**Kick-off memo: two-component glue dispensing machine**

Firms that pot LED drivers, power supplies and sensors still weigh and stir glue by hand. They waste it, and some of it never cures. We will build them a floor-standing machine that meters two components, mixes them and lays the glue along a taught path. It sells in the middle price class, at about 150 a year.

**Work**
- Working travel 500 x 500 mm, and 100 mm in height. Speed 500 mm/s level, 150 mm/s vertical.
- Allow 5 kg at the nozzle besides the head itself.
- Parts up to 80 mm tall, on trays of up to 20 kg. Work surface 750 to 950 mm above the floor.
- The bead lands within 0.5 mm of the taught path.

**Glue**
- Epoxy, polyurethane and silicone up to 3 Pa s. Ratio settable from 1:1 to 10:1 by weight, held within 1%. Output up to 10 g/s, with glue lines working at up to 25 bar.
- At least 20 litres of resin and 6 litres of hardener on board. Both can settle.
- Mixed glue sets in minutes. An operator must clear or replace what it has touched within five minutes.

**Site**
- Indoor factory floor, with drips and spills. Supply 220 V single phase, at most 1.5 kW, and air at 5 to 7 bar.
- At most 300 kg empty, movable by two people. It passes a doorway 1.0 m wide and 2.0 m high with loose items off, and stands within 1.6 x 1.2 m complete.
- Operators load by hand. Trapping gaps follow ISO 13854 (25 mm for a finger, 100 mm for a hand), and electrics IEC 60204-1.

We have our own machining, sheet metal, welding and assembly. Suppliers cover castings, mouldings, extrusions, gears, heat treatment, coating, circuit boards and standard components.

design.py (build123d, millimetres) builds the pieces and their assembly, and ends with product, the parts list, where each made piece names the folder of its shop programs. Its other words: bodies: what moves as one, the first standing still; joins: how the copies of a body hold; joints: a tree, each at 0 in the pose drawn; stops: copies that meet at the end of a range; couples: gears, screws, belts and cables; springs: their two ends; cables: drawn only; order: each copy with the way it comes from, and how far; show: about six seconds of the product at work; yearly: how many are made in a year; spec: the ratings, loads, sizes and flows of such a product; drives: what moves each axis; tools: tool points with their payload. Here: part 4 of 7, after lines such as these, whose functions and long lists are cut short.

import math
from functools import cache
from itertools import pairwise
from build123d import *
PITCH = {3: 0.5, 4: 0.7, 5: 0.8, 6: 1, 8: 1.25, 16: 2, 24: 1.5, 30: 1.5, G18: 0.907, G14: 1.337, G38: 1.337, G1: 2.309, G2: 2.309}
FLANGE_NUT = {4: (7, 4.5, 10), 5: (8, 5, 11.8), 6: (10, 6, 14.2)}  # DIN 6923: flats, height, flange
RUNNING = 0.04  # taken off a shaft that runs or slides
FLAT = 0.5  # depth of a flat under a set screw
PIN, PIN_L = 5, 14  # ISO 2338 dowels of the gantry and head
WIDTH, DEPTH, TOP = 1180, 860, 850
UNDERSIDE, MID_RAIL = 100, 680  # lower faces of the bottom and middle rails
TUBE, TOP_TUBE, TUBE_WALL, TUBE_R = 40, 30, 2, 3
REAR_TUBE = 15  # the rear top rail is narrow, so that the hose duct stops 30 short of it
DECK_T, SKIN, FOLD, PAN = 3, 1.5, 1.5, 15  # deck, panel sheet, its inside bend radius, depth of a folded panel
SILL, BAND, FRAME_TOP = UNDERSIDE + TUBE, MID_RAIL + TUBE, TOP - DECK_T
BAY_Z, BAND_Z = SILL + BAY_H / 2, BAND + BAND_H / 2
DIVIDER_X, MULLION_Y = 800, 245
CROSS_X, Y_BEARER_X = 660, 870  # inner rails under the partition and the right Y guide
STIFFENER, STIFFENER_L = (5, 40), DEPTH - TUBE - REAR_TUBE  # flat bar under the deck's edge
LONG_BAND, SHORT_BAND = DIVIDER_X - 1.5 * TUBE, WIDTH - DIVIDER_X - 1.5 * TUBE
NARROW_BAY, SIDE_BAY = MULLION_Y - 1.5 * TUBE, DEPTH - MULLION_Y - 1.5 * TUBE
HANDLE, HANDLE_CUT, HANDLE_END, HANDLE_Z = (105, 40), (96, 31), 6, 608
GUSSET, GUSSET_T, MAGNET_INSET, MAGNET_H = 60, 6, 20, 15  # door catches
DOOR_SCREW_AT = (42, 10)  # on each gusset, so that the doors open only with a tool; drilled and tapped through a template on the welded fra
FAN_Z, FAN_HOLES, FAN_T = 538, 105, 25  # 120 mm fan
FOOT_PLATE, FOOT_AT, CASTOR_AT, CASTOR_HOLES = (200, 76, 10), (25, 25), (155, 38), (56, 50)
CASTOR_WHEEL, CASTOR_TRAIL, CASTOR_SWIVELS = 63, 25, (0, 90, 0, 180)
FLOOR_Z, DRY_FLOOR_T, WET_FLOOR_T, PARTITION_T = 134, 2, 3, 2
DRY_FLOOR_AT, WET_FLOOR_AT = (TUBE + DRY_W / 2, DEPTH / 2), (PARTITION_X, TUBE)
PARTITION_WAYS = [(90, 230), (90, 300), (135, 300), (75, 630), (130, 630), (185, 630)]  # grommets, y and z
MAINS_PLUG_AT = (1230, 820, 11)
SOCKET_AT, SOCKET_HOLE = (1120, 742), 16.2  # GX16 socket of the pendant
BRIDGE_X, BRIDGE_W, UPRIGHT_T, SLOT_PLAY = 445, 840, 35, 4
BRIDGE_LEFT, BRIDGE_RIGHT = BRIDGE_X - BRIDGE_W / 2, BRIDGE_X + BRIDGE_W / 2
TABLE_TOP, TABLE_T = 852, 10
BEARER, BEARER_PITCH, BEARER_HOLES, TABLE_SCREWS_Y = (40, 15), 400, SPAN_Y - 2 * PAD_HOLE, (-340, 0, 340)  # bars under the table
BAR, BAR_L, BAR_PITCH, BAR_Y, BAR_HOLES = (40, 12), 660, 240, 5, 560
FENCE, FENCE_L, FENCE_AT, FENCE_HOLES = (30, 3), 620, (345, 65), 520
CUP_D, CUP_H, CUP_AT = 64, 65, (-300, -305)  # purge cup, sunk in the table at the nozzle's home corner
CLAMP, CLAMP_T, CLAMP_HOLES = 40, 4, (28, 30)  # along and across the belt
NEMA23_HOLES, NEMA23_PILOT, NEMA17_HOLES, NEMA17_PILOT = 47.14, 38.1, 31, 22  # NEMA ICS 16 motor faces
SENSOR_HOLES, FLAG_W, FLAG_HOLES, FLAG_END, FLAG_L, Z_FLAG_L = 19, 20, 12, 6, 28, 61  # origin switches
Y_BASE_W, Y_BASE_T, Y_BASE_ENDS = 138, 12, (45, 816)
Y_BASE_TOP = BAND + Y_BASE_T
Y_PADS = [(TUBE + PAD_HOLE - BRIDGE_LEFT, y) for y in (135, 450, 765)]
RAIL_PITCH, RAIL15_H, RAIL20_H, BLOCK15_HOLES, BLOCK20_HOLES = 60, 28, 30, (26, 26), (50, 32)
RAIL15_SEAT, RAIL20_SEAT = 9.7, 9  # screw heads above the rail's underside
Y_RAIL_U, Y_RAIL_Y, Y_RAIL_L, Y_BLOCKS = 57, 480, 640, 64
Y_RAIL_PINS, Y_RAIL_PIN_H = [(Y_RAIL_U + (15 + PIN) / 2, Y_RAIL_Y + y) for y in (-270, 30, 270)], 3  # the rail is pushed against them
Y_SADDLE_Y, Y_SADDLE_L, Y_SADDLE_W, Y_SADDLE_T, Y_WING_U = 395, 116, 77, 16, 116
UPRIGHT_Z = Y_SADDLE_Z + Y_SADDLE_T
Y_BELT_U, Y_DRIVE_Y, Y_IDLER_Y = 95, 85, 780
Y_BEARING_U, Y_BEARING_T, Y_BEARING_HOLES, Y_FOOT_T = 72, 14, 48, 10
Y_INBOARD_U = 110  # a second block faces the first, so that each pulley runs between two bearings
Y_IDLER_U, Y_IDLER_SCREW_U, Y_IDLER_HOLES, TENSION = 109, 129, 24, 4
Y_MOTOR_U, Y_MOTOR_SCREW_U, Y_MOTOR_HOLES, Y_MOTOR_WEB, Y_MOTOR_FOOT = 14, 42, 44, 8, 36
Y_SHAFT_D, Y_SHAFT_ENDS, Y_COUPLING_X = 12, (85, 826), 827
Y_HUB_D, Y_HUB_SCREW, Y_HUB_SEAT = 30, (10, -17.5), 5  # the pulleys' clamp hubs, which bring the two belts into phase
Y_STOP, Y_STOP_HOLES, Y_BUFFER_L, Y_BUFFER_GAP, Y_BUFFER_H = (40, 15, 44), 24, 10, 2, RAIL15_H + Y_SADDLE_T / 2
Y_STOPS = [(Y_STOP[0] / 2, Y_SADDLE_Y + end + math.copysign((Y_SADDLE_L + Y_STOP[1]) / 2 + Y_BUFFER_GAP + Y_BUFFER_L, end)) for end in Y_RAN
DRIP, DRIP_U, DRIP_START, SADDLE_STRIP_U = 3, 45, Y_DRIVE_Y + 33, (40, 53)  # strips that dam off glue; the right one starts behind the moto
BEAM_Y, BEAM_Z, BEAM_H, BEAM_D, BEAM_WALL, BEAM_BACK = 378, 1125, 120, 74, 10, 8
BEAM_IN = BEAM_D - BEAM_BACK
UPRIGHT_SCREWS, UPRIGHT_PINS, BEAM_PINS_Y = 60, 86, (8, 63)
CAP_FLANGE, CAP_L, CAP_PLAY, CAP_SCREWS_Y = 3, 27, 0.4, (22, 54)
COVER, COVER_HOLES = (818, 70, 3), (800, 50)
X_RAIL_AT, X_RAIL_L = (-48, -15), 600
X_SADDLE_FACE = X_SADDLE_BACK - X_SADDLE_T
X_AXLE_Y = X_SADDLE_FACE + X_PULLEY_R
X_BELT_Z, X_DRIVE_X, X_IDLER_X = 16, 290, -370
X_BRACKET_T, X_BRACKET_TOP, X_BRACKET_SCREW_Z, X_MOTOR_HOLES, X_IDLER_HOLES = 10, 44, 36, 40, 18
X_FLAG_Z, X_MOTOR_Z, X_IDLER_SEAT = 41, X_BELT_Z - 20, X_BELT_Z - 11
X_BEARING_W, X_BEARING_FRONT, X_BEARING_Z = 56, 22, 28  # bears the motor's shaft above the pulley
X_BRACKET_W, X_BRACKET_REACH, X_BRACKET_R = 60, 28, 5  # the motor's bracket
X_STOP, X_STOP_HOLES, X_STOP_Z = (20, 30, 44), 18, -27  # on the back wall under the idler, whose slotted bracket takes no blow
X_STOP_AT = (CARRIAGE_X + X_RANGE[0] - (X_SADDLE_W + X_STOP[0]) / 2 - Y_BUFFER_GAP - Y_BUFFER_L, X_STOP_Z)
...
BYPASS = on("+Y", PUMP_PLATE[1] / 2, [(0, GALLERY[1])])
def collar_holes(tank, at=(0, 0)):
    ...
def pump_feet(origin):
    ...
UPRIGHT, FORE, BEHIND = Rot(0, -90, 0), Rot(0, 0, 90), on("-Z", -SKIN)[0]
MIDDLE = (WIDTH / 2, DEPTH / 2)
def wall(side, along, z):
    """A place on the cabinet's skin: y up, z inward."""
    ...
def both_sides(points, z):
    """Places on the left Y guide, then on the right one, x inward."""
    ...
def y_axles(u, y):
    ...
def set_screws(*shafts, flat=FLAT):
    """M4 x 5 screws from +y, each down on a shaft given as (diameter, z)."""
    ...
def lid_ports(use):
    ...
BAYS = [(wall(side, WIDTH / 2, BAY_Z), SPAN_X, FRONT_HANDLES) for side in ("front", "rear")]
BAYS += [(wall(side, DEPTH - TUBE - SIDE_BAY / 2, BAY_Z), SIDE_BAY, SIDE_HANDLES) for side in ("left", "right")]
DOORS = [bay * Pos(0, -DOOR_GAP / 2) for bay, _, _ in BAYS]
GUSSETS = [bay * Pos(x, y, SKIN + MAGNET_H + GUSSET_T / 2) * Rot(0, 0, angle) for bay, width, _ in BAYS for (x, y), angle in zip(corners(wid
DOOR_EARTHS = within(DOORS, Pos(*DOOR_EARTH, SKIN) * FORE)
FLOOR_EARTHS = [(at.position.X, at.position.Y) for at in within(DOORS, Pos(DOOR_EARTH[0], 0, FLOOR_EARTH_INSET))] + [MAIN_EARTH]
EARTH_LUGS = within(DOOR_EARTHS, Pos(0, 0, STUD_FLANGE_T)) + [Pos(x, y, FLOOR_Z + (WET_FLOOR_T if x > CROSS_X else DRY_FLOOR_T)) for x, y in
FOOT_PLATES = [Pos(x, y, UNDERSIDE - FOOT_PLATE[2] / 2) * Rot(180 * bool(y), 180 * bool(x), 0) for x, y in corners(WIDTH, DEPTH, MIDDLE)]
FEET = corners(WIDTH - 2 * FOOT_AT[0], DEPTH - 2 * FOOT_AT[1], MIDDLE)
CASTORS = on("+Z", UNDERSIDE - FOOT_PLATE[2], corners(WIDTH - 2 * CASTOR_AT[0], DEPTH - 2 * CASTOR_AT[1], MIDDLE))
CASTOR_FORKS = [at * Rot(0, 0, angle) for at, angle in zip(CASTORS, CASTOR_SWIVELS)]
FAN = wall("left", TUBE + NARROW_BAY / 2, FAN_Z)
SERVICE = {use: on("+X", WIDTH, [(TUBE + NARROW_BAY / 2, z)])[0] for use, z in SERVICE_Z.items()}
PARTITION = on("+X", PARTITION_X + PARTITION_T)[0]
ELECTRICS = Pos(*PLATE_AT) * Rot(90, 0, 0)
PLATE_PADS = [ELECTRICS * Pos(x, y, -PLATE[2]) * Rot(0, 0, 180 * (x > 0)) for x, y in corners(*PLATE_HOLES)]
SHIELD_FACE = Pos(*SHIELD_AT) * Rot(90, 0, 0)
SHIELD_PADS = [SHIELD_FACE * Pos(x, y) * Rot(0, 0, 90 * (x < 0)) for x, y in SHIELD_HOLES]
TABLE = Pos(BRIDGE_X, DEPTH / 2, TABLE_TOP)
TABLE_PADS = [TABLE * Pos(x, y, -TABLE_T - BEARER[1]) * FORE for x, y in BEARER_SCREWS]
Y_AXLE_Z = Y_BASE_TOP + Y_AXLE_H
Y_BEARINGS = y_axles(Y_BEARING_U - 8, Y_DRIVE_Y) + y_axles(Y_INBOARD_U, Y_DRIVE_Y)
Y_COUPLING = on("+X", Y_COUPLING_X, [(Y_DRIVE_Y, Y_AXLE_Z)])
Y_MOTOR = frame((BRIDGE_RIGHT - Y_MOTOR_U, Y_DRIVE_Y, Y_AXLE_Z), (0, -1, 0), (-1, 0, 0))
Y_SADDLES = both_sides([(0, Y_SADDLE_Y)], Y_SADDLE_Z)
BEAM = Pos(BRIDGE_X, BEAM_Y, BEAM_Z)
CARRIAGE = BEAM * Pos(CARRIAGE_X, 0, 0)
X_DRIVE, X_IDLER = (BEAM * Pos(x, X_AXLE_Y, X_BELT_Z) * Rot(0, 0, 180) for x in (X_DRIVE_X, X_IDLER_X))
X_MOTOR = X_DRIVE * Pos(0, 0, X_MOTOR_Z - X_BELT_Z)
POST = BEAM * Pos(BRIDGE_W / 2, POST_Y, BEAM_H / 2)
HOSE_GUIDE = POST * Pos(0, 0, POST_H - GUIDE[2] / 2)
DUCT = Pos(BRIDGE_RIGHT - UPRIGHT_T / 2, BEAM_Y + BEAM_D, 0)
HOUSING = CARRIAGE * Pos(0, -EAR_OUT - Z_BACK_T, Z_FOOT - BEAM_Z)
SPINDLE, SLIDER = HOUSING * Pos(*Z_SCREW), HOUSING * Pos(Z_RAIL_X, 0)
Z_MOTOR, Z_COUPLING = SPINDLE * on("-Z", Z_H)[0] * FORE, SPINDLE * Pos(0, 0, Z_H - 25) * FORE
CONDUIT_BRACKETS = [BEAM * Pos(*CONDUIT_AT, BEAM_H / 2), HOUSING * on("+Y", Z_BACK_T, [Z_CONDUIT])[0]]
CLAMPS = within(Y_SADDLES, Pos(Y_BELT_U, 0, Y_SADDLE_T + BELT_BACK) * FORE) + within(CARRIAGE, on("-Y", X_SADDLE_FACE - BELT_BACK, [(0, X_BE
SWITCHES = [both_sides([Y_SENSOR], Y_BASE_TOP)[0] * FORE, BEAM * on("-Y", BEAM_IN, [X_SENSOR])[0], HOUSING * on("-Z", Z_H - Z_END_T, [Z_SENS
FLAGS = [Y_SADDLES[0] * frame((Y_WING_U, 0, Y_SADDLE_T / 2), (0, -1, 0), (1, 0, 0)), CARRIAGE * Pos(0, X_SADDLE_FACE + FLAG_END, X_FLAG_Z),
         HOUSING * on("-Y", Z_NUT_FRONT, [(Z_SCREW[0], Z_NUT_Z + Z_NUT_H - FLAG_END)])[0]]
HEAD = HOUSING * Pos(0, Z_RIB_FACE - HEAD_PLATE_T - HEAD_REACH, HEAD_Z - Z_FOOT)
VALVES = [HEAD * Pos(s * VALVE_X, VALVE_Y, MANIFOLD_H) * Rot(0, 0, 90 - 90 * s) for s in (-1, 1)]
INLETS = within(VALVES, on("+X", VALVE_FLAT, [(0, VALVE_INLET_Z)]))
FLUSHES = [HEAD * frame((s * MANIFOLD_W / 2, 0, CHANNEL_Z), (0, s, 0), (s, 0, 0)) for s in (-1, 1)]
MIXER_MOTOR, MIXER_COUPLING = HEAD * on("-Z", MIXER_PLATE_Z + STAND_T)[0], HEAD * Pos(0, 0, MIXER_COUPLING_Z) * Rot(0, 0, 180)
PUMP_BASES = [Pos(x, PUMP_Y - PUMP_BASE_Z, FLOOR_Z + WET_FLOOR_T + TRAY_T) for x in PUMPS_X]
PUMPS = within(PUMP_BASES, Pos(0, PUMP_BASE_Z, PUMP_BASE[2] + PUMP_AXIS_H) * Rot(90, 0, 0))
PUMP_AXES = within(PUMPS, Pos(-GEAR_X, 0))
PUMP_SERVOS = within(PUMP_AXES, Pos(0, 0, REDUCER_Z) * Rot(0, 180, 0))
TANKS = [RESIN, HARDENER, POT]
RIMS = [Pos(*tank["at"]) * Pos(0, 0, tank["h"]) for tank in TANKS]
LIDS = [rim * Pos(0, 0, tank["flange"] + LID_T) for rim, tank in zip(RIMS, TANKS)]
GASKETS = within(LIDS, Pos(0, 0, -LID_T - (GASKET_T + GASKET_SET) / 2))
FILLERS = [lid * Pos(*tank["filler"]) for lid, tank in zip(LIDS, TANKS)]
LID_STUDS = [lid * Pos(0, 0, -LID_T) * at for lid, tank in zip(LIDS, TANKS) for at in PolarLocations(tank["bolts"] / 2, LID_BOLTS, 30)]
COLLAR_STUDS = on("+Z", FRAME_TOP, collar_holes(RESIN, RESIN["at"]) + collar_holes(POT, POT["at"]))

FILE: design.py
HARDENER_STAND = Pos(*HARDENER["at"])
BALL_VALVES = [at * Pos(0, 0, rise) for at, rise in zip(lid_ports("air"), (0, 0, RISER))] + within(Pos(*RESIN["at"]), on("-Z", -RESIN["bottom"]))
LEVERS = [at * LEVER * Rot(0, 0, angle) for at, angle in zip(BALL_VALVES, LEVER_ANGLES)]
COLUMNS = [lid * Pos(*tank["stirrer"]) * Rot(0, 0, COLUMN_ANGLE) for lid, tank in zip(LIDS, TANKS[:2])]
STIRRERS = within(COLUMNS, Pos(0, 0, COLUMN_H - 5) * FORE)
AIR_MOTORS = within(STIRRERS, frame((0, 0, 5), (0, 1, 0), (0, 0, -1)))
PADDLES = [at * on("+X", STIRRER_D / 2, [(0, PADDLE_H / 2 - length)])[0] for at, length in zip(STIRRERS, (RESIN_STIRRER_L, HARDENER_STIRRER_L))]

CONSOLE = Pos(CONSOLE_X, 0, TOP)
OPERATORS = within(CONSOLE * DESK, on("+Z", 0, BUTTONS))
CONTACTS = within(OPERATORS, Pos(0, 0, -SKIN))
TOWER = CONSOLE * Pos(*TOWER_AT, CONSOLE_H)
HOLDER, PENDANT, SOCKET = on("-Y", 0, [(PENDANT_AT[0], HOLDER_Z)]), on("-Y", -SKIN - PEG_COLLAR, [PENDANT_AT]), on("-Y", 0, [SOCKET_AT])

PLACES = {
    # frame
    "Post": [Pos(x, y, (UNDERSIDE + FRAME_TOP) / 2) * UPRIGHT for x, y in corners(WIDTH - TUBE, DEPTH - TUBE, MIDDLE)],
    "Long rail": [Pos(x, y, z + TUBE / 2) for z in (UNDERSIDE, MID_RAIL) for x, y in stack(DEPTH - TUBE, MIDDLE)],
    "Side rail": [Pos(x, DEPTH / 2, z + TUBE / 2) * FORE for z in (UNDERSIDE, MID_RAIL) for x in (TUBE / 2, CROSS_X, WIDTH - TUBE / 2)] + [Pos(Y_BEARER_X, DEPTH / 2, MID_RAIL + TUBE / 2) * FORE],
    "Long top rail": [Pos(WIDTH / 2, TUBE / 2, FRAME_TOP - TOP_TUBE / 2)],
    "Rear top rail": [Pos(WIDTH / 2, DEPTH - REAR_TUBE / 2, FRAME_TOP - TOP_TUBE / 2)],
    "Side top rail": [Pos(WIDTH - TUBE / 2, DEPTH / 2, FRAME_TOP - TOP_TUBE / 2) * FORE],
    "Mullion": [Pos(x, MULLION_Y, BAY_Z) * UPRIGHT for x in (TUBE / 2, CROSS_X, WIDTH - TUBE / 2)],
    "Divider": [Pos(DIVIDER_X, TUBE / 2, BAND_Z) * UPRIGHT],
    "Deck stiffener": [Pos(BRIDGE_RIGHT + SLOT_PLAY + STIFFENER[0] / 2, TUBE + STIFFENER_L / 2, FRAME_TOP - STIFFENER[1] / 2) * FORE],
    "Foot plate": FOOT_PLATES,
    "Weld pad": TABLE_PADS + both_sides(Y_PADS, BAND) + PLATE_PADS + SHIELD_PADS,
    "Gusset": GUSSETS,
    "Deck": [Pos(0, 0, TOP)],
    "Dry floor": [Pos(*DRY_FLOOR_AT, FLOOR_Z)],
    "Wet floor": [Pos(*WET_FLOOR_AT, FLOOR_Z)],
    "Partition": [PARTITION],
    "Electrical roof": [Pos(DRY_FLOOR_AT[0], TUBE + ROOF[1] / 2, ROOF_Z)],
    "Front band": [wall("front", TUBE + LONG_BAND / 2, BAND_Z)],
    "Pendant band": [wall("front", WIDTH - TUBE - SHORT_BAND / 2, BAND_Z)],
    "Rear band": [wall("rear", WIDTH / 2, BAND_Z)],
    "Right band": [wall("right", DEPTH / 2, BAND_Z)],
    "Left band": [wall("left", DEPTH / 2, (BAND + FRAME_TOP) / 2)],
    "Fan panel": [wall("left", TUBE + NARROW_BAY / 2, BAY_Z)],
    "Service panel": [wall("right", TUBE + NARROW_BAY / 2, BAY_Z)],
    # doors, feet and fittings
    "Wide door": DOORS[:2],
    "Side door": DOORS[2:],
    "Handle": [bay * at for bay, _, pitch in BAYS for at in on("+Z", 0, pair(pitch, (0, HANDLE_Z - BAY_Z)))],
    "Door magnet": within(GUSSETS, on("-Z", -GUSSET_T / 2, [(MAGNET_INSET, MAGNET_INSET)])),
    "Door standoff": within(GUSSETS, on("-Z", -GUSSET_T / 2, [DOOR_SCREW_AT])),
    "Door screw": within(GUSSETS, on("-Z", -GUSSET_T / 2 - MAGNET_H - SKIN, [DOOR_SCREW_AT])),
    "Foot pad": on("+Z", 0, FEET),
    "Foot stud": on("+Z", 0, FEET),
    "Foot nut": on("-Z", UNDERSIDE - FOOT_PLATE[2], FEET),
    "Castor plate": CASTORS,
    "Castor fork": CASTOR_FORKS,
    "Castor wheel": within(CASTOR_FORKS, on("+Y", 0, [(-CASTOR_TRAIL, CASTOR_WHEEL / 2 - UNDERSIDE + FOOT_PLATE[2])])),
    "Castor screw": within(CASTORS, on("-Z", -3, corners(*CASTOR_HOLES))),
    "Fan": [FAN * Pos(0, 0, SKIN)],
    "Fan screw": within(FAN, on("-Z", 0, corners(FAN_HOLES, FAN_HOLES))),
    "Fan nut": within(FAN, on("+Z", SKIN + FAN_T, corners(FAN_HOLES, FAN_HOLES))),
    "Main switch": [SERVICE["switch"]],
    "Main switch bezel": [SERVICE["switch"]],
    "Main switch block": [SERVICE["switch"] * Pos(0, 0, -SKIN)],
    "Mains gland": [SERVICE["mains"]],
    "Gland nut": [SERVICE["mains"] * BEHIND],
    "Mains plug": [Pos(*MAINS_PLUG_AT) * on("+Y", 0)[0]],
    "Door stud": DOOR_EARTHS,
    "Floor stud": on("+Z", FLOOR_Z, FLOOR_EARTHS),
    "Earth lug": EARTH_LUGS,
    "Earth stud nut": within(EARTH_LUGS, Pos(0, 0, 1)),
    "Air inlet": [SERVICE["air"]],
    "Air inlet nut": [SERVICE["air"] * BEHIND],
    "Panel grommet": [SERVICE["hose"]],
    "Partition grommet": within(PARTITION, on("+Z", 0, PARTITION_WAYS)),
    "Deck grommet": on("+Z", TOP, DECK_WAYS),
    # table
    "Table bearer": within(TABLE, within(on("+Z", -TABLE_T, pair(BEARER_PITCH)), FORE)),
    "Bearer screw": within(TABLE, on("+Z", -TABLE_T - 7, BEARER_SCREWS)),
    "Table": [TABLE],
    "Table screw": within(TABLE, on("+Z", -6, TABLE_SCREWS)),
    "Guide bar": [TABLE * Pos(x, BAR_Y) * FORE for x in BARS_X],
    "Cross bar": within(TABLE, on("+Z", 0, CROSS_BARS)),
    "Bar screw": within(TABLE, on("+Z", BAR[1] - 5.5, BAR_SCREWS)),
    "Fence": [TABLE * Pos(*FENCE_AT) * Rot(0, 0, -90)],
    "Fence screw": within(TABLE, on("+Z", FENCE[1], FENCE_SCREWS)),
    "Purge cup": [TABLE * Pos(*CUP_AT)],
    # Y axis
    "Y base": [Pos(x, 0, BAND + Y_BASE_T / 2) * Rot(0, turned, 0) for x, turned in ((BRIDGE_LEFT, 0), (BRIDGE_RIGHT, 180))],
    "Left drip strip": [Pos(BRIDGE_LEFT + DRIP_U, 0, Y_BASE_TOP)],
    "Right drip strip": [Pos(BRIDGE_RIGHT - DRIP_U, 0, Y_BASE_TOP)],
    "Saddle strip": within(Y_SADDLES, Pos(0, 0, Y_SADDLE_T)),
    "Y base screw": both_sides(Y_PADS, Y_BASE_TOP),
    "Rail pin": both_sides(Y_RAIL_PINS, Y_BASE_TOP + Y_RAIL_PIN_H - PIN_L),
    "Y rail": within(both_sides([(Y_RAIL_U, Y_RAIL_Y)], Y_BASE_TOP), FORE),
    "Y block": within(both_sides(stack(Y_BLOCKS, (Y_RAIL_U, Y_SADDLE_Y)), Y_BASE_TOP), FORE),
    "Y rail screw": both_sides([(Y_RAIL_U, y) for y in rail_holes(Y_RAIL_L, Y_RAIL_Y)], Y_BASE_TOP + RAIL15_SEAT),
    "Y stop": both_sides(Y_STOPS, Y_BASE_TOP),
    "Y stop screw": both_sides(Y_STOP_SCREWS, Y_BASE_TOP + Y_STOP[2]),
    "Y buffer": [stop * Rot(0, 0, angle) * on("+Y", Y_STOP[1] / 2, [(0, Y_BUFFER_H)])[0] for stop, angle in zip(both_sides(Y_STOPS, Y_BASE_TOP), (0, 180, 180, 0))],
    "Y bearing block": both_sides([(Y_BEARING_U, Y_DRIVE_Y)], Y_BASE_TOP) + within(both_sides([(Y_INBOARD_U, Y_DRIVE_Y)], Y_BASE_TOP), Rot(0, 0, 180)),
    "Y idler block": both_sides([(Y_IDLER_U, Y_IDLER_Y)], Y_BASE_TOP),
    "Y motor bracket": [Pos(BRIDGE_RIGHT - Y_MOTOR_U, Y_DRIVE_Y, Y_BASE_TOP)],
    "Y foot screw": both_sides(Y_BEARING_SCREWS + Y_IDLER_SCREWS, Y_BASE_TOP + Y_FOOT_T) + both_sides(Y_MOTOR_SCREWS, Y_BASE_TOP + Y_FOOT_T)[2:],
    "Y bearing": Y_BEARINGS,
    "Y bearing inner": Y_BEARINGS,
    "Cross shaft": [Pos(Y_SHAFT_ENDS[0], Y_DRIVE_Y, Y_AXLE_Z)],
    "Y pulley": y_axles(Y_BELT_U, Y_DRIVE_Y),
    "Y pulley screw": within(y_axles(Y_BELT_U, Y_DRIVE_Y), on("+Y", Y_HUB_SEAT, [Y_HUB_SCREW])),
    "Y idler": y_axles(Y_BELT_U, Y_IDLER_Y),
    "Y idler core": y_axles(Y_BELT_U, Y_IDLER_Y),
    "Y idler screw": within(y_axles(Y_BELT_U, Y_IDLER_Y), on("-Z", Y_BELT_U - Y_IDLER_U)),
    "Y belt": [frame((x, Y_DRIVE_Y, Y_AXLE_Z), (0, 1, 0), (1, 0, 0)) for x in (BRIDGE_LEFT + Y_BELT_U, BRIDGE_RIGHT - Y_BELT_U)],
    "Y coupling": Y_COUPLING,
    "Y coupling screw": within(Y_COUPLING, set_screws((Y_SHAFT_D, -9), (Y_SHAFT_D, 9))),
    "Y motor": [Y_MOTOR],
    "Y rotor": [Y_MOTOR],
    "Axis motor": [X_MOTOR],
    "Axis rotor": [X_MOTOR],
    "Axis motor screw": within([Y_MOTOR, X_MOTOR], on("-Z", -5, corners(NEMA23_HOLES, NEMA23_HOLES))),
    "Origin switch": SWITCHES,

    "Switch screw": within(SWITCHES, on("+Z", 3, pair(SENSOR_HOLES))),
    "Y saddle": Y_SADDLES,
    "Y saddle screw": within(Y_SADDLES, on("+Z", Y_SADDLE_T - 4.5, Y_BLOCK_SCREWS)),
    "Belt clamp": CLAMPS,
    "Clamp screw": within(CLAMPS, on("+Z", CLAMP_T, corners(*CLAMP_HOLES))),
    "Flag": FLAGS[:2],
    "Z flag": FLAGS[2:],
    "Flag screw": within(FLAGS, on("+Z", SKIN, pair(FLAG_HOLES))),
    # bridge and X axis
    "Upright": on("+Z", UPRIGHT_Z, pair(BRIDGE_W - UPRIGHT_T, (BRIDGE_X, Y_SADDLE_Y))),
    "Upright screw": within(Y_SADDLES, on("-Z", 0, stack(UPRIGHT_SCREWS, (UPRIGHT_T / 2, 0)))),
    "Upright pin": within(BEAM, on("+Z", -(BEAM_H + PIN_L) / 2, BEAM_PINS)) + within(Y_SADDLES, on("-Z", Y_SADDLE_T + PIN_L / 2, SADDLE_PINS)),
    "Beam set screw": within(BEAM, on("-Y", BEAM_PINS_Y[0] - PIN / 2 - 5, BEAM_SET_SCREWS)),
    "Beam": [BEAM],
    "End cap": [BEAM * Pos(s * BRIDGE_W / 2, 0, -CAP_PLAY) * Rot(0, 90 + 90 * s, 0) for s in (-1, 1)],
    "Beam screw": within(BEAM, on("+Z", BEAM_H / 2 - BEAM_WALL - 2 * CAP_PLAY, CAP_SCREWS)),
    "Beam cover": within(BEAM, on("-Y", 0, [(0, -CAP_PLAY)])),
    "Cover screw": within(BEAM, on("-Y", -COVER[2], corners(*COVER_HOLES, (0, -CAP_PLAY)))),
    "X rail": within(BEAM, on("-Y", BEAM_IN, [X_RAIL_AT])),
    "X block": within(CARRIAGE, on("-Y", BEAM_IN, [(0, X_RAIL_AT[1])])),
    "X rail screw": within(BEAM, on("-Y", BEAM_IN - RAIL20_SEAT, X_RAIL_SCREWS)),
    "X saddle": [CARRIAGE],
    "X saddle screw": within(CARRIAGE, on("-Y", X_SADDLE_FACE + 5, X_BLOCK_SCREWS)),
    "X motor bracket": [BEAM * Pos(X_DRIVE_X, 0, 0)],
    "X idler bracket": [BEAM * Pos(X_IDLER_X, 0, 0)],
    "X bracket screw": within(BEAM, on("-Y", BEAM_IN - X_BRACKET_T, X_BRACKET_SCREWS[2:])),
    "X bearing block": [BEAM * Pos(X_DRIVE_X, 0, 0)],
    "X bearing": [BEAM * Pos(X_DRIVE_X, X_AXLE_Y, X_BEARING_Z)],
    "X bearing inner": [BEAM * Pos(X_DRIVE_X, X_AXLE_Y, X_BEARING_Z)],
    "X bearing screw": within(BEAM, on("-Y", X_BEARING_FRONT, X_BRACKET_SCREWS[:2])),
    "X stop": within(BEAM, on("-Y", BEAM_IN, [X_STOP_AT])),
    "X stop screw": within(BEAM, on("-Y", BEAM_IN - X_STOP[2], X_STOP_SCREWS)),
    "X bumper": within(BEAM, on("-X", X_DRIVE_X - X_BRACKET_W / 2, [(X_BUFFER_Y, X_BUFFER_Z)]) + on("+X", X_STOP_AT[0] + X_STOP[0] / 2, [(X_BUFFER_Y, X_STOP_Z)])),
    "X pulley": [X_DRIVE],
    "X pulley screw": within(X_DRIVE, set_screws((8, -14))),
    "X idler": [X_IDLER],
    "X idler core": [X_IDLER],
    "X idler screw": [X_IDLER * Pos(0, 0, X_BELT_Z - X_IDLER_SEAT)],
    "X belt": [X_DRIVE],
    "Conduit bracket": CONDUIT_BRACKETS,
    "Conduit screw": within(CONDUIT_BRACKETS, on("+Z", CONDUIT_BRACKET_T, stack(CONDUIT_HOLES, (CONDUIT_FOOT, 0)))),
    "Conduit gland": within(CONDUIT_BRACKETS, on("-X", 0, [(0, CONDUIT_RISE)])),
    "Conduit nut": within(CONDUIT_BRACKETS, on("+X", CONDUIT_BRACKET_T, [(0, CONDUIT_RISE)])),
    "Hose post": [POST],
    "Post screw": within(BEAM, on("+Z", BEAM_H / 2 + POST_T, POST_SCREWS)),
    "Hose guide": [HOSE_GUIDE],
    "Guide screw": within(HOSE_GUIDE, on("+X", GUIDE[0] - 8, stack(GUIDE_HOLES))),
    "Hose duct": [DUCT * Pos(0, 0, sum(DUCT_ENDS) / 2)],
    "Duct screw": within(DUCT, on("+Y", SKIN, [(0, z) for z in DUCT_HOLES])),
    "Hose arm": within(DUCT, on("-Y", 0, [(0, ARM_Z)])),
    "Arm screw": within(DUCT, on("+Y", ARM[2], pair(ARM_HOLES, (0, ARM_Z)))),
    "Cable tie": [DUCT * Pos(x, 0, ARM_Z) for x in ARM_TIES],
    # Z axis
    "Z back plate": [HOUSING],
    "Ear screw": within(HOUSING, on("-Y", 5.5, Z_EAR_SCREWS)),
    "Ear pin": within(HOUSING, on("-Y", Z_BACK_T + PIN_L / 2, Z_EAR_PINS)),
    "Hose hook": within(HOUSING, on("-Y", Z_BACK_T, [HOOK_AT])),
    "Hook screw": within(HOUSING, on("+Y", Z_BACK_T + HOOK_T, pair(HOOK_HOLES, HOOK_AT))),
    "Z foot plate": [HOUSING],
    "Z motor plate": [HOUSING * Pos(0, 0, Z_H - Z_END_T)],
    "Z bearing block": [SPINDLE * Pos(0, 0, Z_BEARING_Z)],
    "Z plate screw": within(HOUSING, on("+Y", Z_BACK_T - 4.5, Z_PLATE_SCREWS)),
    "Z retainer": [SPINDLE * Pos(0, 0, Z_BEARING_Z + Z_BEARING_T)],
    "Retainer screw": within(SPINDLE, on("+Z", Z_BEARING_Z + Z_BEARING_T + Z_RETAINER_T, pair(Z_RETAINER_HOLES))),
    "Z bearing": [SPINDLE * Pos(0, 0, Z_BEARING_Z + z) for z in (2, 8)],
    "Z bearing inner": [SPINDLE * Pos(0, 0, Z_BEARING_Z + z) for z in (2, 8)],
    "Z foot bearing": [SPINDLE * Pos(0, 0, Z_END_T - 5)],
    "Z foot bearing inner": [SPINDLE * Pos(0, 0, Z_END_T - 5)],
    "Ball screw": [SPINDLE * FORE],
    "Ball nut": [SPINDLE * Pos(0, 0, Z_NUT_Z)],
    "Ball nut screw": within(SPINDLE, on("-Z", Z_NUT_Z - 10, circle(Z_NUT_PCD, 4, 45))),
    "Z lock nut": [SPINDLE * Pos(0, 0, Z_BEARING_Z + Z_BEARING_T)],
    "Z coupling": [Z_COUPLING],
    "Z coupling screw": within(Z_COUPLING, set_screws((8, -7.5), (5, 7.5))),
    "Z motor": [Z_MOTOR],
    "Z rotor": [Z_MOTOR],
    "Z brake": [Z_MOTOR],
    "Z motor screw": within(SPINDLE, on("-Z", Z_H - Z_END_T + 3.5, corners(NEMA17_HOLES, NEMA17_HOLES))),
    "Z rail": [HOUSING * at * FORE for at in on("-Y", 0, [(Z_RAIL_X, Z_H / 2)])],
    "Z block": [HOUSING * at * FORE for at in on("-Y", 0, [(Z_RAIL_X, z) for z in Z_BLOCKS])],
    "Z rail screw": within(HOUSING, on("-Y", -RAIL15_SEAT, Z_RAIL_SCREWS)),
    "Z bumper": within(SLIDER, on("-Z", Z_END_T, [(0, -40)]) + on("+Z", Z_H - Z_END_T, [(0, -40)])),
    "Z slider": [SLIDER],
    "Z slider screw": within(SLIDER, on("-Y", Z_SLIDER_FACE + 8.5, Z_BLOCK_SCREWS)),
    "Z nut block": [SPINDLE * Pos(0, 0, Z_NUT_Z)],
    "Nut block screw": within(SLIDER, on("+X", Z_SLIDER_W / 2 - 4.5, Z_NUT_SCREWS)),
    "Z cover": [HOUSING * Pos(0, -Z_D - SKIN, 0)],
    "Z cover screw": [HOUSING * at for side, s in (("-X", -1), ("+X", 1)) for at in on(side, s * (Z_W / 2 + SKIN), [(Z_BACK_T / 2, z) for z in Z_COVER_SCREWS])],
    # mixing head
    "Head plate": [HEAD * Pos(0, HEAD_REACH, 0)],
    "Head screw": within(HEAD, on("-Y", HEAD_REACH + 5.5, HEAD_SCREWS)),
    "Head pin": within(HEAD, on("-Y", HEAD_REACH + HEAD_PLATE_T + PIN_L / 2, HEAD_PINS)),
    "Manifold": [HEAD],
    "Steady": [HEAD * Pos(0, 0, STEADY_Z)],
    "Steady screw": within(HEAD, on("+Y", HEAD_REACH + HEAD_PLATE_T - 5.5, STEADY_SCREWS)),
    "Manifold screw": within(HEAD, on("-Y", HEAD_REACH - MANIFOLD_LUG[0], MANIFOLD_SCREWS)),
    "Manifold pin": within(HEAD, on("-Y", HEAD_REACH + PIN_L / 2, MANIFOLD_PINS)),
    "Channel plug": within(HEAD, on("-Y", MANIFOLD_FRONT + 1, pair(2 * VALVE_X, (0, CHANNEL_Z)))),
    "Flush valve": FLUSHES[:1],
    "Hardener flush valve": FLUSHES[1:],
    "Valve body": VALVES,
    "Valve screw": within(VALVES, on("-Z", 8 - MANIFOLD_H, VALVE_SCREWS)),
    "Valve ring": within(VALVES, Pos(0, 0, RING_SEAT[1] / 2)),
    "Valve rod": VALVES,
    "Rod seal": within(VALVES, Pos(0, 0, ROD_SEAL_Z)),
    "Valve cartridge": VALVES,
    "Valve spring": within(VALVES, Pos(0, 0, SPRING_Z)),
    "Valve piston": VALVES,
    "Piston ring": within(VALVES, Pos(0, 0, PISTON_Z + PISTON_T / 2)),
    "Valve cylinder": within(VALVES, Pos(0, 0, VALVE_H)),
    "Air branch": [VALVES[0] * Pos(0, 0, VALVE_H + CYLINDER_H)],
    "Air fitting": [VALVES[1] * Pos(0, 0, VALVE_H + CYLINDER_H)],
    "Glue elbow": INLETS,
    "Hose tie": [HEAD * frame(HOSE_TIE_AT, HOSE_TIE_ACROSS, HOSE_TIE_ALONG)],
    "Mixer seal": [HEAD * Pos(0, 0, MIXER_SEAT)],
    "Mixer gland plate": [HEAD * Pos(0, 0, MANIFOLD_H)],
    "Mixer bush": [HEAD * Pos(0, 0, MANIFOLD_H)],
    "Standoff": within(HEAD, on("+Z", MANIFOLD_H + STAND_T, corners(*STAND_HOLES))),
    "Mixer motor plate": [HEAD * Pos(0, 0, MIXER_PLATE_Z)],
    "Stand screw": within(HEAD, on("+Z", MIXER_PLATE_Z + STAND_T, corners(*STAND_HOLES))),
    "Mixer motor": [MIXER_MOTOR],
    "Mixer rotor": [MIXER_MOTOR],
    "Mixer motor screw": within(HEAD, on("-Z", MIXER_PLATE_Z, pair(MIXER_MOTOR_HOLES))),
    "Mixer coupling": [MIXER_COUPLING],
    "Mixer coupling screw": within(MIXER_COUPLING, set_screws((MIXER_SHAFT_D, -7.5), (5, 7.5))),
    "Mixer shaft": [HEAD * Rot(0, 0, -90)],
    "Mixer tube": [HEAD],
    "Mixer helix": [HEAD * Rot(0, 0, -90)],
    "Mixer sleeve": [HEAD],
    "Thumb screw": within(HEAD, on("+X", SLEEVE_D / 2 + 12, [(0, STEADY_Z)])),
    # metering pumps
    "Drip tray": [Pos(*TRAY_AT, FLOOR_Z + WET_FLOOR_T)],
    "Pump base": PUMP_BASES,
    "Pump stud": on("+Z", FLOOR_Z + WET_FLOOR_T, pump_feet((0, 0))),
    "Pump nut": within(PUMP_BASES, on("+Z", PUMP_BASE[2], corners(*PUMP_BASE_HOLES))),
    "Pump foot screw": within(PUMPS, on("-Y", 6.5 - PUMP_AXIS_H - PUMP_BASE[2], PUMP_FOOT_SCREWS)),
    "Port block": PUMPS,
    "Pump ring": within(PUMPS, on("+Z", -RING_SEAT[1] / 2, PUMP_RINGS)),
    "Pump fitting": within(PUMPS, on("-Z", -PORT_BLOCK_T, HOSE_PORTS)),
    "Pressure switch": within(PUMPS, on("+X", PUMP_PLATE[0] / 2, [GALLERY])),
    "Bypass valve": within(PUMPS, BYPASS),
    "Pump rear plate": PUMPS,
    "Pump centre plate": within(PUMPS, Pos(0, 0, REAR_T)),
    "Pump front plate": within(PUMPS, Pos(0, 0, REAR_T + GEAR_T)),
    "Pump dowel": within(PUMPS, on("+Z", 0, PUMP_DOWELS)),
    "Pump bolt": within(PUMPS, on("+Z", PUMP_FACE, corners(*PUMP_BOLTS))),
    "Idler pin": within(PUMPS, Pos(GEAR_X, 0, 0)),
    "Idler gear": within(PUMPS, Pos(GEAR_X, 0, REAR_T) * Rot(0, 0, 180 / PUMP_TEETH)),
    "Drive gear": within(PUMP_AXES, Pos(0, 0, REAR_T)),
    "Pump shaft": PUMP_AXES,
    "Pump key": within(PUMP_AXES, on("+X", PUMP_SHAFT_D / 2 - KEY_DEPTH, [(0, z) for z in KEYS_Z])),
    "Pump seal": within(PUMP_AXES, Pos(0, 0, PUMP_FACE + GLAND_RING_SEAT[1])),
    "Gland ring": within(PUMP_AXES, Pos(0, 0, PUMP_FACE + GLAND_RING_SEAT[1] / 2)),
    "Pump gland": within(PUMP_AXES, Pos(0, 0, PUMP_FACE)),
    "Gland screw": within(PUMP_AXES, on("+Z", PUMP_FACE + GLAND_T, circle(GLAND_PCD, 3, 60))),
    "Pump coupling": within(PUMP_AXES, Pos(0, 0, PUMP_COUPLING_Z)),
    "Coupling sleeve": within(PUMP_AXES, Pos(0, 0, PUMP_COUPLING_Z - 11)),
    "Pump coupling screw": within(PUMP_AXES, set_screws((PUMP_SHAFT_D - RUNNING, PUMP_COUPLING_Z - 16), (14, PUMP_COUPLING_Z + 16), flat=0)),
    "Reducer bracket": within(PUMP_AXES, Pos(0, 0, REDUCER_Z)),
    "Pump servo": PUMP_SERVOS,
    "Pump servo shaft": PUMP_SERVOS,
    "Reducer screw": within(PUMP_AXES, on("-Z", REDUCER_Z - PUMP_BRACKET_T, circle(REDUCER_PCD, 4, 45))),
    "Coupling guard": within(PUMP_AXES, Pos(0, 0, REDUCER_Z)),
    "Guard screw": within(PUMP_AXES, [Pos(0, 0, REDUCER_Z) * at for at in on("+Y", PUMP_BRACKET_W / 2 + SKIN, GUARD_SCREWS)]),
    # tanks
    "Resin shell": [Pos(*RESIN["at"])],
    "Resin bottom": [Pos(*RESIN["at"])],
    "Resin collar": [Pos(*RESIN["at"][:2], TOP)],
    "Resin flange": RIMS[:1],
    "Resin gasket": GASKETS[:1],
    "Resin lid": LIDS[:1],
    "Pot shell": [Pos(*HARDENER["at"]), Pos(*POT["at"])],
    "Pot bottom": [Pos(*HARDENER["at"]), Pos(*POT["at"])],
    "Pot collar": [HARDENER_STAND, Pos(*POT["at"][:2], TOP)],
    "Pot flange": RIMS[1:],
    "Pot gasket": GASKETS[1:],
    "Hardener lid": LIDS[1:2],
    "Solvent lid": LIDS[2:],
    "Collar stud": COLLAR_STUDS,
    "Collar nut": within(COLLAR_STUDS, Pos(0, 0, DECK_T + COLLAR_T)),
    "Tank foot": within(HARDENER_STAND, on("-Z", 0, collar_holes(HARDENER))),
    "Tank foot nut": within(HARDENER_STAND, on("+Z", COLLAR_T, collar_holes(HARDENER))),
    "Lid stud": LID_STUDS,
    "Eye nut": within(LID_STUDS[:LID_BOLTS] + LID_STUDS[-LID_BOLTS:], Pos(0, 0, LID_T)),
    "Lid nut": within(LID_STUDS[LID_BOLTS:-LID_BOLTS], Pos(0, 0, LID_T)),
    "Ball valve": BALL_VALVES[:3],
    "Valve lever": LEVERS[:3],
    "Outlet valve": BALL_VALVES[3:],
    "Outlet lever": LEVERS[3:],
    "Lever nut": within(LEVERS, Pos(0, 0, 4)),
    "Riser": lid_ports("air")[2:],
    "Relief valve": lid_ports("relief"),
    "Gauge": lid_ports("gauge"),
    "Resin filler": FILLERS[:1],
    "Resin filler cap": within(FILLERS[:1], Pos(0, 0, NECK_H)),
    "Pot filler": FILLERS[1:],
    "Pot filler cap": within(FILLERS[1:], Pos(0, 0, NECK_H)),
    "Dip tube": lid_ports("outlet"),
    "Resin float": within(lid_ports("level")[0], Pos(0, 0, -LID_T)),
    "Pot float": within(lid_ports("level")[1:], Pos(0, 0, -LID_T)),
    "Stirrer column": COLUMNS,
    "Column stud": within(COLUMNS, on("+Z", 0, circle(COLUMN_PCD, 4, 45))),
    "Column nut": within(COLUMNS, on("+Z", COLUMN_FLANGE_T, circle(COLUMN_PCD, 4, 45))),
    "Column ring": within(COLUMNS, Pos(0, 0, COLUMN_RING_SEAT[1] / 2)),
    "Stirrer seal": within(COLUMNS, Pos(0, 0, COLUMN_RING_SEAT[1])),
    "Stirrer bush": within(COLUMNS, Pos(0, 0, COLUMN_RING_SEAT[1] + SEAL_T)),
    "Air motor": AIR_MOTORS,
    "Air motor rotor": AIR_MOTORS,
    "Air motor screw": within(AIR_MOTORS, on("+Z", COLUMN_FLANGE_T, circle(COLUMN_PCD, 4))),
    "Resin stirrer": STIRRERS[:1],
    "Hardener stirrer": STIRRERS[1:],
    "Stirrer screw": within(STIRRERS, on("+X", 8 - FLAT, [(0, -STIRRER_SET)])),
    "Resin paddle": PADDLES[:1],
    "Hardener paddle": PADDLES[1:],
    "Paddle screw": within(PADDLES, on("+Z", PADDLE_T, stack(PADDLE_HOLES))),
    # console, tower and pendant
    "Console hood": [CONSOLE],
    "Console back": [CONSOLE],
    "Console cheek": [CONSOLE * Pos(x, 0, 0) for x in (-CONSOLE_W / 2, CONSOLE_W / 2 - SKIN)],
    "Console tie": [CONSOLE * Pos(x, 0, 0) for x in CONSOLE_TIES_X],
    "Console screw": on("-Z", FRAME_TOP, CONSOLE_SCREWS),
    "Earth screw": within(CONSOLE, on("-X", -CONSOLE_W / 2, EARTH_STUDS) + on("+X", CONSOLE_W / 2, EARTH_STUDS)),
    "Earth nut": within(CONSOLE, on("+X", SKIN - CONSOLE_W / 2, EARTH_STUDS) + on("-X", CONSOLE_W / 2 - SKIN, EARTH_STUDS)),
    "Touch panel": [CONSOLE * DESK * Pos(*SCREEN_AT)],
    "Touch glass": [CONSOLE * DESK * Pos(*SCREEN_AT)],
    "Screen nut": within(CONSOLE * DESK, on("-Z", -SKIN, corners(*SCREEN_STUDS, SCREEN_AT))),
    "Start button": OPERATORS[:1],
    "Selector": OPERATORS[1:4],
    "Stop button": OPERATORS[4:5],
    "Emergency stop": OPERATORS[5:],
    "Bezel": OPERATORS,
    "Start contact": CONTACTS[:1],
    "Selector contact": CONTACTS[1:4],
    "Stop contact": CONTACTS[4:5],
    "Emergency contact": CONTACTS[5:],
    "Tower base": [TOWER],
    "Tower pole": [TOWER * Pos(0, 0, 4)],
    "Tower body": [TOWER],
    "Green lens": [TOWER * Pos(0, 0, TOWER_LENS_Z)],
    "Amber lens": [TOWER * Pos(0, 0, TOWER_LENS_Z + TOWER_TIER)],
    "Red lens": [TOWER * Pos(0, 0, TOWER_LENS_Z + 2 * TOWER_TIER)],
    "Tower screw": within(TOWER, on("-Z", -SKIN, circle(TOWER_PCD, 4, 45))),
    "Pendant holder": HOLDER,
    "Pendant peg": within(HOLDER, on("+Z", SKIN, pair(HOLDER_HOLES))),
    "Holder nut": within(HOLDER, on("-Z", -SKIN, pair(HOLDER_HOLES))),
    "Pendant": PENDANT,
    "Pendant display": PENDANT,
    "Pendant keys": PENDANT,
    "Pendant boot": within(PENDANT, on("-Y", -PENDANT_L, [(0, PENDANT_T / 2)])),
    "Pendant socket": SOCKET,
    "Socket nut": within(SOCKET, BEHIND),
    "Pendant plug": within(SOCKET, Pos(0, 0, 3)),
    # electrics and air
    "Electrical plate": [ELECTRICS],
    "Plate screw": within(ELECTRICS, on("+Z", 0, corners(*PLATE_HOLES))),
    "Plate earth screw": within(ELECTRICS, on("+Z", 0, [EARTH_POINT])),
    "DIN rail": [ELECTRICS * Pos(0, DIN_Y)],
    "DIN rail screw": within(ELECTRICS, on("+Z", 1, DIN_SCREWS)),
    "PLC": [ELECTRICS * Pos(PLC_X, DIN_Y)],
    "Relay": [ELECTRICS * Pos(x, DIN_Y) for x in RELAYS_X],
    "Terminals": [ELECTRICS * Pos(TERMINALS_X, DIN_Y)],
    "Contactor": [ELECTRICS * Pos(CONTACTOR_X, DIN_Y)],
    "Breaker": [ELECTRICS * Pos(BREAKER_X, DIN_Y)],
    "Stepper driver": [ELECTRICS * Pos(x, DRIVE_ROW) for x in STEPPER_DRIVERS_X],
    "Motion controller": [ELECTRICS * Pos(CONTROLLER_X, DRIVE_ROW)],
    "Servo drive": [ELECTRICS * Pos(x, DRIVE_ROW) for x in SERVO_DRIVES_X],
    "Driver screw": within(ELECTRICS, on("+Z", 3, DRIVER_SCREWS)),
    "Control supply": [ELECTRICS * Pos(SUPPLIES_X[1], SUPPLY_ROW)],
    "Drive supply": [ELECTRICS * Pos(SUPPLIES_X[0], SUPPLY_ROW)],
    "Supply screw": within(ELECTRICS, on("-Z", -PLATE[2], SUPPLY_SCREWS)),
    "Output board": [ELECTRICS * Pos(*BOARD_AT, BOARD_RISE)],
    "Board standoff": within(ELECTRICS, on("+Z", 0, corners(*BOARD_HOLES, BOARD_AT))),
    "Board screw": within(ELECTRICS, on("+Z", BOARD_RISE + BOARD[2], corners(*BOARD_HOLES, BOARD_AT))),
    "Electrical shield": [SHIELD_FACE],
    "Shield washer": within(SHIELD_FACE, on("+Z", SHIELD[2], SHIELD_HOLES)),
    "Shield screw": within(SHIELD_FACE, on("+Z", SHIELD[2] + SHIELD_WASHER[2], SHIELD_HOLES)),
    "Solenoid valve": within(PARTITION, on("+Z", 0, SOLENOIDS)),
    "Solvent valve": on("+Z", TOP, DECK_SOLENOIDS[:1]),
    "Purge valve": on("+Z", TOP, DECK_SOLENOIDS[1:]),
    "Solenoid screw": within(PARTITION, on("+Z", 18, SOLENOID_SCREWS)) + on("+Z", TOP + 18, DECK_SOLENOID_SCREWS),
    "Solenoid nut": within(PARTITION, on("-Z", -PARTITION_T, SOLENOID_SCREWS)) + on("-Z", FRAME_TOP, DECK_SOLENOID_SCREWS),
    "Filter regulator": within(PARTITION, on("+Z", 0, REGULATORS)),
    "Main air block": [PARTITION * Pos(*AIR_BLOCKS[0])],
    "Tank air block": [PARTITION * Pos(*AIR_BLOCKS[1])],
    "Air stud": within(PARTITION, on("+Z", -PARTITION_T, AIR_STUDS)),
    "Air stud nut": within(PARTITION, on("+Z", AIR_LUG_T, AIR_STUDS)),
    "Bundle stud": within(PARTITION, on("+Z", -PARTITION_T, BUNDLE_CLAMPS)),
    "Bundle clamp": within(PARTITION, on("+Z", 0, BUNDLE_CLAMPS)),
}

# ---- Materials and bought units
WHITE = "#e6e6e4 paint"
FRAME, PANEL, BLACK_SHEET = ("mild steel S235", WHITE), ("steel DC01", WHITE), ("steel DC01", "black paint")
ALUMINIUM, WHITE_ALUMINIUM, PROFILE = ("aluminium 6061-T6", "aluminium"), ("aluminium 6061-T6", WHITE), ("aluminium 6063-T6", "aluminium")
ZINC_PLATED, STAINLESS = ("mild steel S235", "zinc steel"), ("stainless steel 304", "stainless steel")
PUMP_STEEL, TOOL_STEEL, GASKET = ("stainless steel 420", "ground steel"), ("tool steel O1", "ground steel"), ("rubber EPDM", "black rubber")
X_STEPPER = "NEMA stepper motor 23, 56 x 76, shaft 8 x 40 with flat, 1.9 N m, 2.8 A"
Y_STEPPER = "closed-loop NEMA stepper motor 23, 1.9 N m, 4 A, with encoder and 4:1 planetary gearbox, D shaft 12"
Z_STEPPER = "NEMA stepper motor 17, 42 x 48, 0.55 N m, 2 A, with 24 V power-off brake 0.5 N m"
SERVO = "servo motor 230 V 400 W, 3000 rpm, with encoder and 10:1 planetary gearbox"
AIR_COCK = "self-venting ball valve G1/4 with hose end, 16 bar; shut, it lets off the tank"
OUTLET_COCK = "ball valve G1/4 with hose end, 16 bar"
SIGNAL_TOWER = "signal tower, three LED tiers and buzzer, 24 V 4 W"


def threads(places, d, depth, pitch=None, male=False):
    return [{"male": male, "d": d, "pitch": pitch or PITCH[d], "from": spot(at), "to": spot(at, 0, 0, -depth)} for at in places]


def spot(place, *offset):
    return [round(v, 3) for v in (place * Pos(*offset)).position]


def heading(place, way=(0, 0, 1)):
    return [round(b - a, 3) for a, b in zip(place.position, (place * Pos(*way)).position)]


def stud(d, length, pitch=None):
    return threads(on("+Z", 0), d, length, pitch, male=True)


def made(folder, material, finish, planned=()):
    return {"folder": folder, "material": material, "finish": finish} | ({"threads": planned} if planned else {})

def bought(name, material, finish, grams, listed=()):
    return {"bought": name, "material": material, "finish": finish, "grams": grams} | ({"threads": listed} if listed else {})


def weld_stud(d, length, material="mild steel S235", finish="copper plated steel"):
    return bought(f"weld stud M{d} x {length}, ISO 13918 PT", material, finish, round(0.005 * d * d * length, 1), threads(on("+Z", length), d, length - 2, male=True))


def flange_nut(d):
    return bought(f"serrated flange nut M{d}, DIN 6923", "steel", "zinc steel", round(0.016 * d ** 3, 1), threads(on("-Z", 0), d, FLANGE_NUT[d][1]))


BARREL, BARREL_NUT = stud(22, 12, 1.5), threads(on("+Z", 0), 22, 12, 1.5)
BLOCK15_THREADS = threads(on("+Z", RAIL15_H, corners(*BLOCK15_HOLES)), 4, 5.5)
SUPPLY_THREADS = threads(on("-Z", 0, corners(*SUPPLY_HOLES)), 4, 5)
STEM_THREAD = threads(on("+Z", 10), 5, 6, male=True)
BUFFER = bought("rubber buffer 15 x 10 with M4 stud, 90 Shore A", "rubber", "black rubber", 5, stud(4, 10))

PIECES = {
    # frame
    "Post": made("post", *FRAME),
    "Long rail": made("long_rail", *FRAME),
    "Side rail": made("side_rail", *FRAME),
    "Long top rail": made("long_top_rail", *FRAME),
    "Rear top rail": made("rear_top_rail", *FRAME),
    "Side top rail": made("side_top_rail", *FRAME),
    "Mullion": made("mullion", *FRAME),
    "Divider": made("divider", *FRAME),
    "Deck stiffener": made("deck_stiffener", *FRAME),
    "Foot plate": made("foot_plate", *FRAME),
    "Weld pad": made("weld_pad", *FRAME),
    "Gusset": made("gusset", *FRAME),
    "Deck": made("deck", *FRAME),
    "Dry floor": made("dry_floor", *PANEL),
    "Wet floor": made("wet_floor", *FRAME),
    "Partition": made("partition", *PANEL),
    "Electrical roof": made("electrical_roof", *PANEL),
    "Front band": made("front_band", *PANEL),
    "Pendant band": made("pendant_band", *PANEL),
    "Rear band": made("rear_band", *PANEL),
    "Right band": made("right_band", *PANEL),
    "Left band": made("left_band", *PANEL),
    "Fan panel": made("fan_panel", *PANEL),
    "Service panel": made("service_panel", *PANEL),
    # doors, feet and fittings
    "Wide door": made("wide_door", *PANEL),
    "Side door": made("side_door", *PANEL),
    "Handle": bought("recessed snap-in pull 105 x 40", "ABS", "chrome", 25),
    "Door magnet": bought("pot magnet 20 x 15 with M5 stud, 40 N", "steel", "zinc steel", 35, stud(5, 6)),
    "Door standoff": bought("hexagon standoff M5 x 15, male and female", "steel", "zinc steel", 6, stud(5, 6) + threads(on("+Z", MAGNET_H), 5, 10)),
    "Door screw": {"bought": "ISO7380 M5x10"},
    "Foot pad": bought("levelling foot M16, base 80, 800 kg", "PA6", "black plastic", 90),
    "Foot stud": bought("levelling foot M16, base 80, 800 kg", "steel", "zinc steel", 230, threads(on("+Z", 125), 16, 78, male=True)),
    "Foot nut": {"bought": "ISO4035 M16"},
    "Castor plate": bought("heavy-duty swivel castor 63 x 28 nylon, top plate, 200 kg", "steel", "zinc steel", 175),
    "Castor fork": bought("heavy-duty swivel castor 63 x 28 nylon, top plate, 200 kg", "steel", "zinc steel", 250),
    "Castor wheel": bought("heavy-duty swivel castor 63 x 28 nylon, top plate, 200 kg", "PA6", "#d8d4c0 plastic", 75),
    "Castor screw": {"bought": "ISO4762 M6x12"},
    "Fan": bought("axial fan 120 x 120 x 25, 24 V 4 W", "PBT-GF30", "black plastic", 170),
    "Fan screw": {"bought": "ISO7380 M4x30"},
    "Fan nut": {"bought": "ISO4032 M4"},
    "Main switch": bought("rotary main switch 22 mm, 2 poles, 250 V 16 A", "PA6", "black plastic", 25, BARREL),
    "Main switch bezel": bought("rotary main switch 22 mm, 2 poles, 250 V 16 A", "PA6", "yellow plastic", 3),
    "Main switch block": bought("enclosed contact block for main switch, IP65, 2 poles, 250 V 16 A", "PA6", "grey plastic", 60, BARREL_NUT),
    "Mains gland": bought("cable gland M16 x 1.5 with cord grip", "PA6", "black plastic", 8, stud(16, 10, 1.5)),
    "Gland nut": bought("lock nut M16 x 1.5", "PA6", "black plastic", 2, threads(on("-Z", 0), 16, 5, 1.5)),
    "Mains plug": bought("mains plug with earth pin, 250 V 10 A, moulded on its cord", "PVC", "black plastic", 40),
    "Door stud": weld_stud(5, 10),
    "Floor stud": {"bought": "STUD M5x10"},
    "Earth lug": bought("ring terminal M5, 2.5 mm2", "copper", "tin", 1),
    "Earth stud nut": flange_nut(5),
    "Air inlet": bought("push-in bulkhead union M14 x 1, 8 mm tube, 10 bar", "brass", "nickel", 25, stud(14, 10, 1)),
    "Air inlet nut": bought("lock nut M14 x 1", "brass", "nickel", 4, threads(on("-Z", 0), 14, 4, 1)),
    "Panel grommet": bought("rubber grommet 35 x 28 x 1.5", "rubber", "black rubber", 5),
    "Partition grommet": bought("rubber grommet 35 x 28 x 2", "rubber", "black rubber", 5),
    "Deck grommet": bought("rubber grommet 35 x 28 x 3", "rubber", "black rubber", 5),
    # table
    "Table bearer": made("table_bearer", *ZINC_PLATED),
    "Bearer screw": {"bought": "ISO4762 M6x16"},
    "Table": made("table", *ALUMINIUM),
    "Table screw": {"bought": "ISO4762 M6x16"},
    "Guide bar": made("guide_bar", *ALUMINIUM),
    "Cross bar": made("cross_bar", *ALUMINIUM),
    "Bar screw": {"bought": "ISO4762 M5x16"},
    "Fence": made("fence", *PROFILE),
    "Fence screw": {"bought": "ISO4762 M5x12"},
    "Purge cup": bought("disposable cup 64 x 65 with rim, 170 ml", "PP", "#e9e9e6 plastic", 10),
    # Y axis
    "Y base": made("y_base", *ALUMINIUM),
    "Left drip strip": made("left_drip_strip", *PROFILE),
    "Right drip strip": made("right_drip_strip", *PROFILE),
    "Saddle strip": made("saddle_strip", "aluminium 5052-H32", "aluminium"),
    "Y base screw": {"bought": "ISO7380 M6x20"},  # the carriages pass 1.2 over its head
    "Rail pin": {"bought": "ISO2338 5x14"},
    "Y rail": bought("profile rail and carriage 15, standard, 640 long, 11.4 kN", "bearing steel", "ground steel", 930),
    "Y block": bought("profile rail and carriage 15, standard, 640 long, 11.4 kN", "bearing steel", "ground steel", 180, BLOCK15_THREADS),
    "Y rail screw": {"bought": "ISO4762 M4x20"},
    "Y stop": made("y_stop", *ZINC_PLATED),
    "Y stop screw": {"bought": "ISO4762 M6x55"},
    "Y buffer": BUFFER,
    "Y bearing block": made("y_bearing_block", *ALUMINIUM),
    "Y idler block": made("y_idler_block", *ALUMINIUM),
    "Y motor bracket": made("y_motor_bracket", *ALUMINIUM),
    "Y foot screw": {"bought": "ISO4762 M5x20"},
    "Y bearing": {"bought": "BEARING 6001"},
    "Y bearing inner": {"bought": "BEARING 6001"},
    "Cross shaft": made("cross_shaft", "stainless steel 303", "ground steel"),
    "Y pulley": bought("flanged timing pulley HTD 5M, 19 teeth, 20 mm belt, clamp hub, bore 12", "aluminium 6061", "aluminium", 52, threads(on("+Y", -0.5, [Y_HUB_SCREW]), 4, 10)),
    "Y pulley screw": {"bought": "ISO4762 M4x14"},
    "Y idler": bought("idler pulley HTD 5M, 19 teeth, on two sealed ball bearings", "aluminium 6061", "aluminium", 40),
    "Y idler core": bought("idler pulley HTD 5M, 19 teeth, on two sealed ball bearings", "bearing steel", "ground steel", 12),
    "Y idler screw": {"bought": "ISO7380 M6x40"},
    "Y belt": bought("open timing belt HTD 5M, 20 wide, cut to 1485, steel cords", "rubber", "black rubber", 120),
    "Y coupling": bought("flexible shaft coupling 25 x 30, bores 12 and 12, 5 N m", "aluminium 6061", "aluminium", 32, threads(on("+Y", 12.5, stack(18)), 4, 8)),
    "Y coupling screw": {"bought": "ISO4026 M4x5"},
    "Y motor": bought(Y_STEPPER, "laminated steel", "black paint", 1500),
    "Y rotor": bought(Y_STEPPER, "steel", "ground steel", 500),
    "Axis motor": bought(X_STEPPER, "laminated steel", "black paint", 800),
    "Axis rotor": bought(X_STEPPER, "steel", "ground steel", 250),
    "Axis motor screw": {"bought": "ISO4762 M4x12"},
    "Origin switch": bought("slotted photoelectric switch, 5 mm gap, 24 V", "PBT-GF30", "black plastic", 6),
    "Switch screw": {"bought": "ISO4762 M3x8"},
    "Y saddle": made("y_saddle", *ALUMINIUM),
    "Y saddle screw": {"bought": "ISO4762 M4x16"},
    "Belt clamp": made("belt_clamp", *ZINC_PLATED),
    "Clamp screw": {"bought": "ISO4017 M4x16"},
    "Flag": made("flag", *STAINLESS),
    "Z flag": made("z_flag", *STAINLESS),
    "Flag screw": {"bought": "ISO7380 M3x6"},
    # bridge and X axis
    "Upright": made("upright", *WHITE_ALUMINIUM),
    "Upright screw": {"bought": "ISO4762 M8x30"},
    "Upright pin": {"bought": "ISO2338 5x14"},
    "Beam set screw": {"bought": "ISO4026 M4x5"},
    "Beam": made("beam", "aluminium 6063-T6", WHITE),
    "End cap": made("end_cap", *WHITE_ALUMINIUM),
    "Beam screw": {"bought": "ISO4762 M8x130"},
    "Beam cover": made("beam_cover", "aluminium 5052-H32", WHITE),
    "Cover screw": {"bought": "ISO7380 M4x10"},
    "X rail": bought("profile rail and carriage 20, long, 600 long, 21.2 kN", "bearing steel", "ground steel", 1330),
    "X block": bought("profile rail and carriage 20, long, 600 long, 21.2 kN", "bearing steel", "ground steel", 390, threads(on("+Z", RAIL20_H, corners(*BLOCK20_HOLES)), 5, 6.5)),
    "X rail screw": {"bought": "ISO4762 M5x16"},
    "X saddle": made("x_saddle", *ALUMINIUM),
    "X saddle screw": {"bought": "ISO4762 M5x12"},
    "X motor bracket": made("x_motor_bracket", *ALUMINIUM),
    "X idler bracket": made("x_idler_bracket", *ALUMINIUM),
    "X bracket screw": {"bought": "ISO4762 M5x16"},
    "X bearing block": made("x_bearing_block", *ALUMINIUM),
    "X bearing": {"bought": "BEARING 608"},
    "X bearing inner": {"bought": "BEARING 608"},
    "X bearing screw": {"bought": "ISO4762 M5x50"},
    "X stop": made("x_stop", *ALUMINIUM),
    "X stop screw": {"bought": "ISO4762 M5x50"},
    "X bumper": BUFFER,
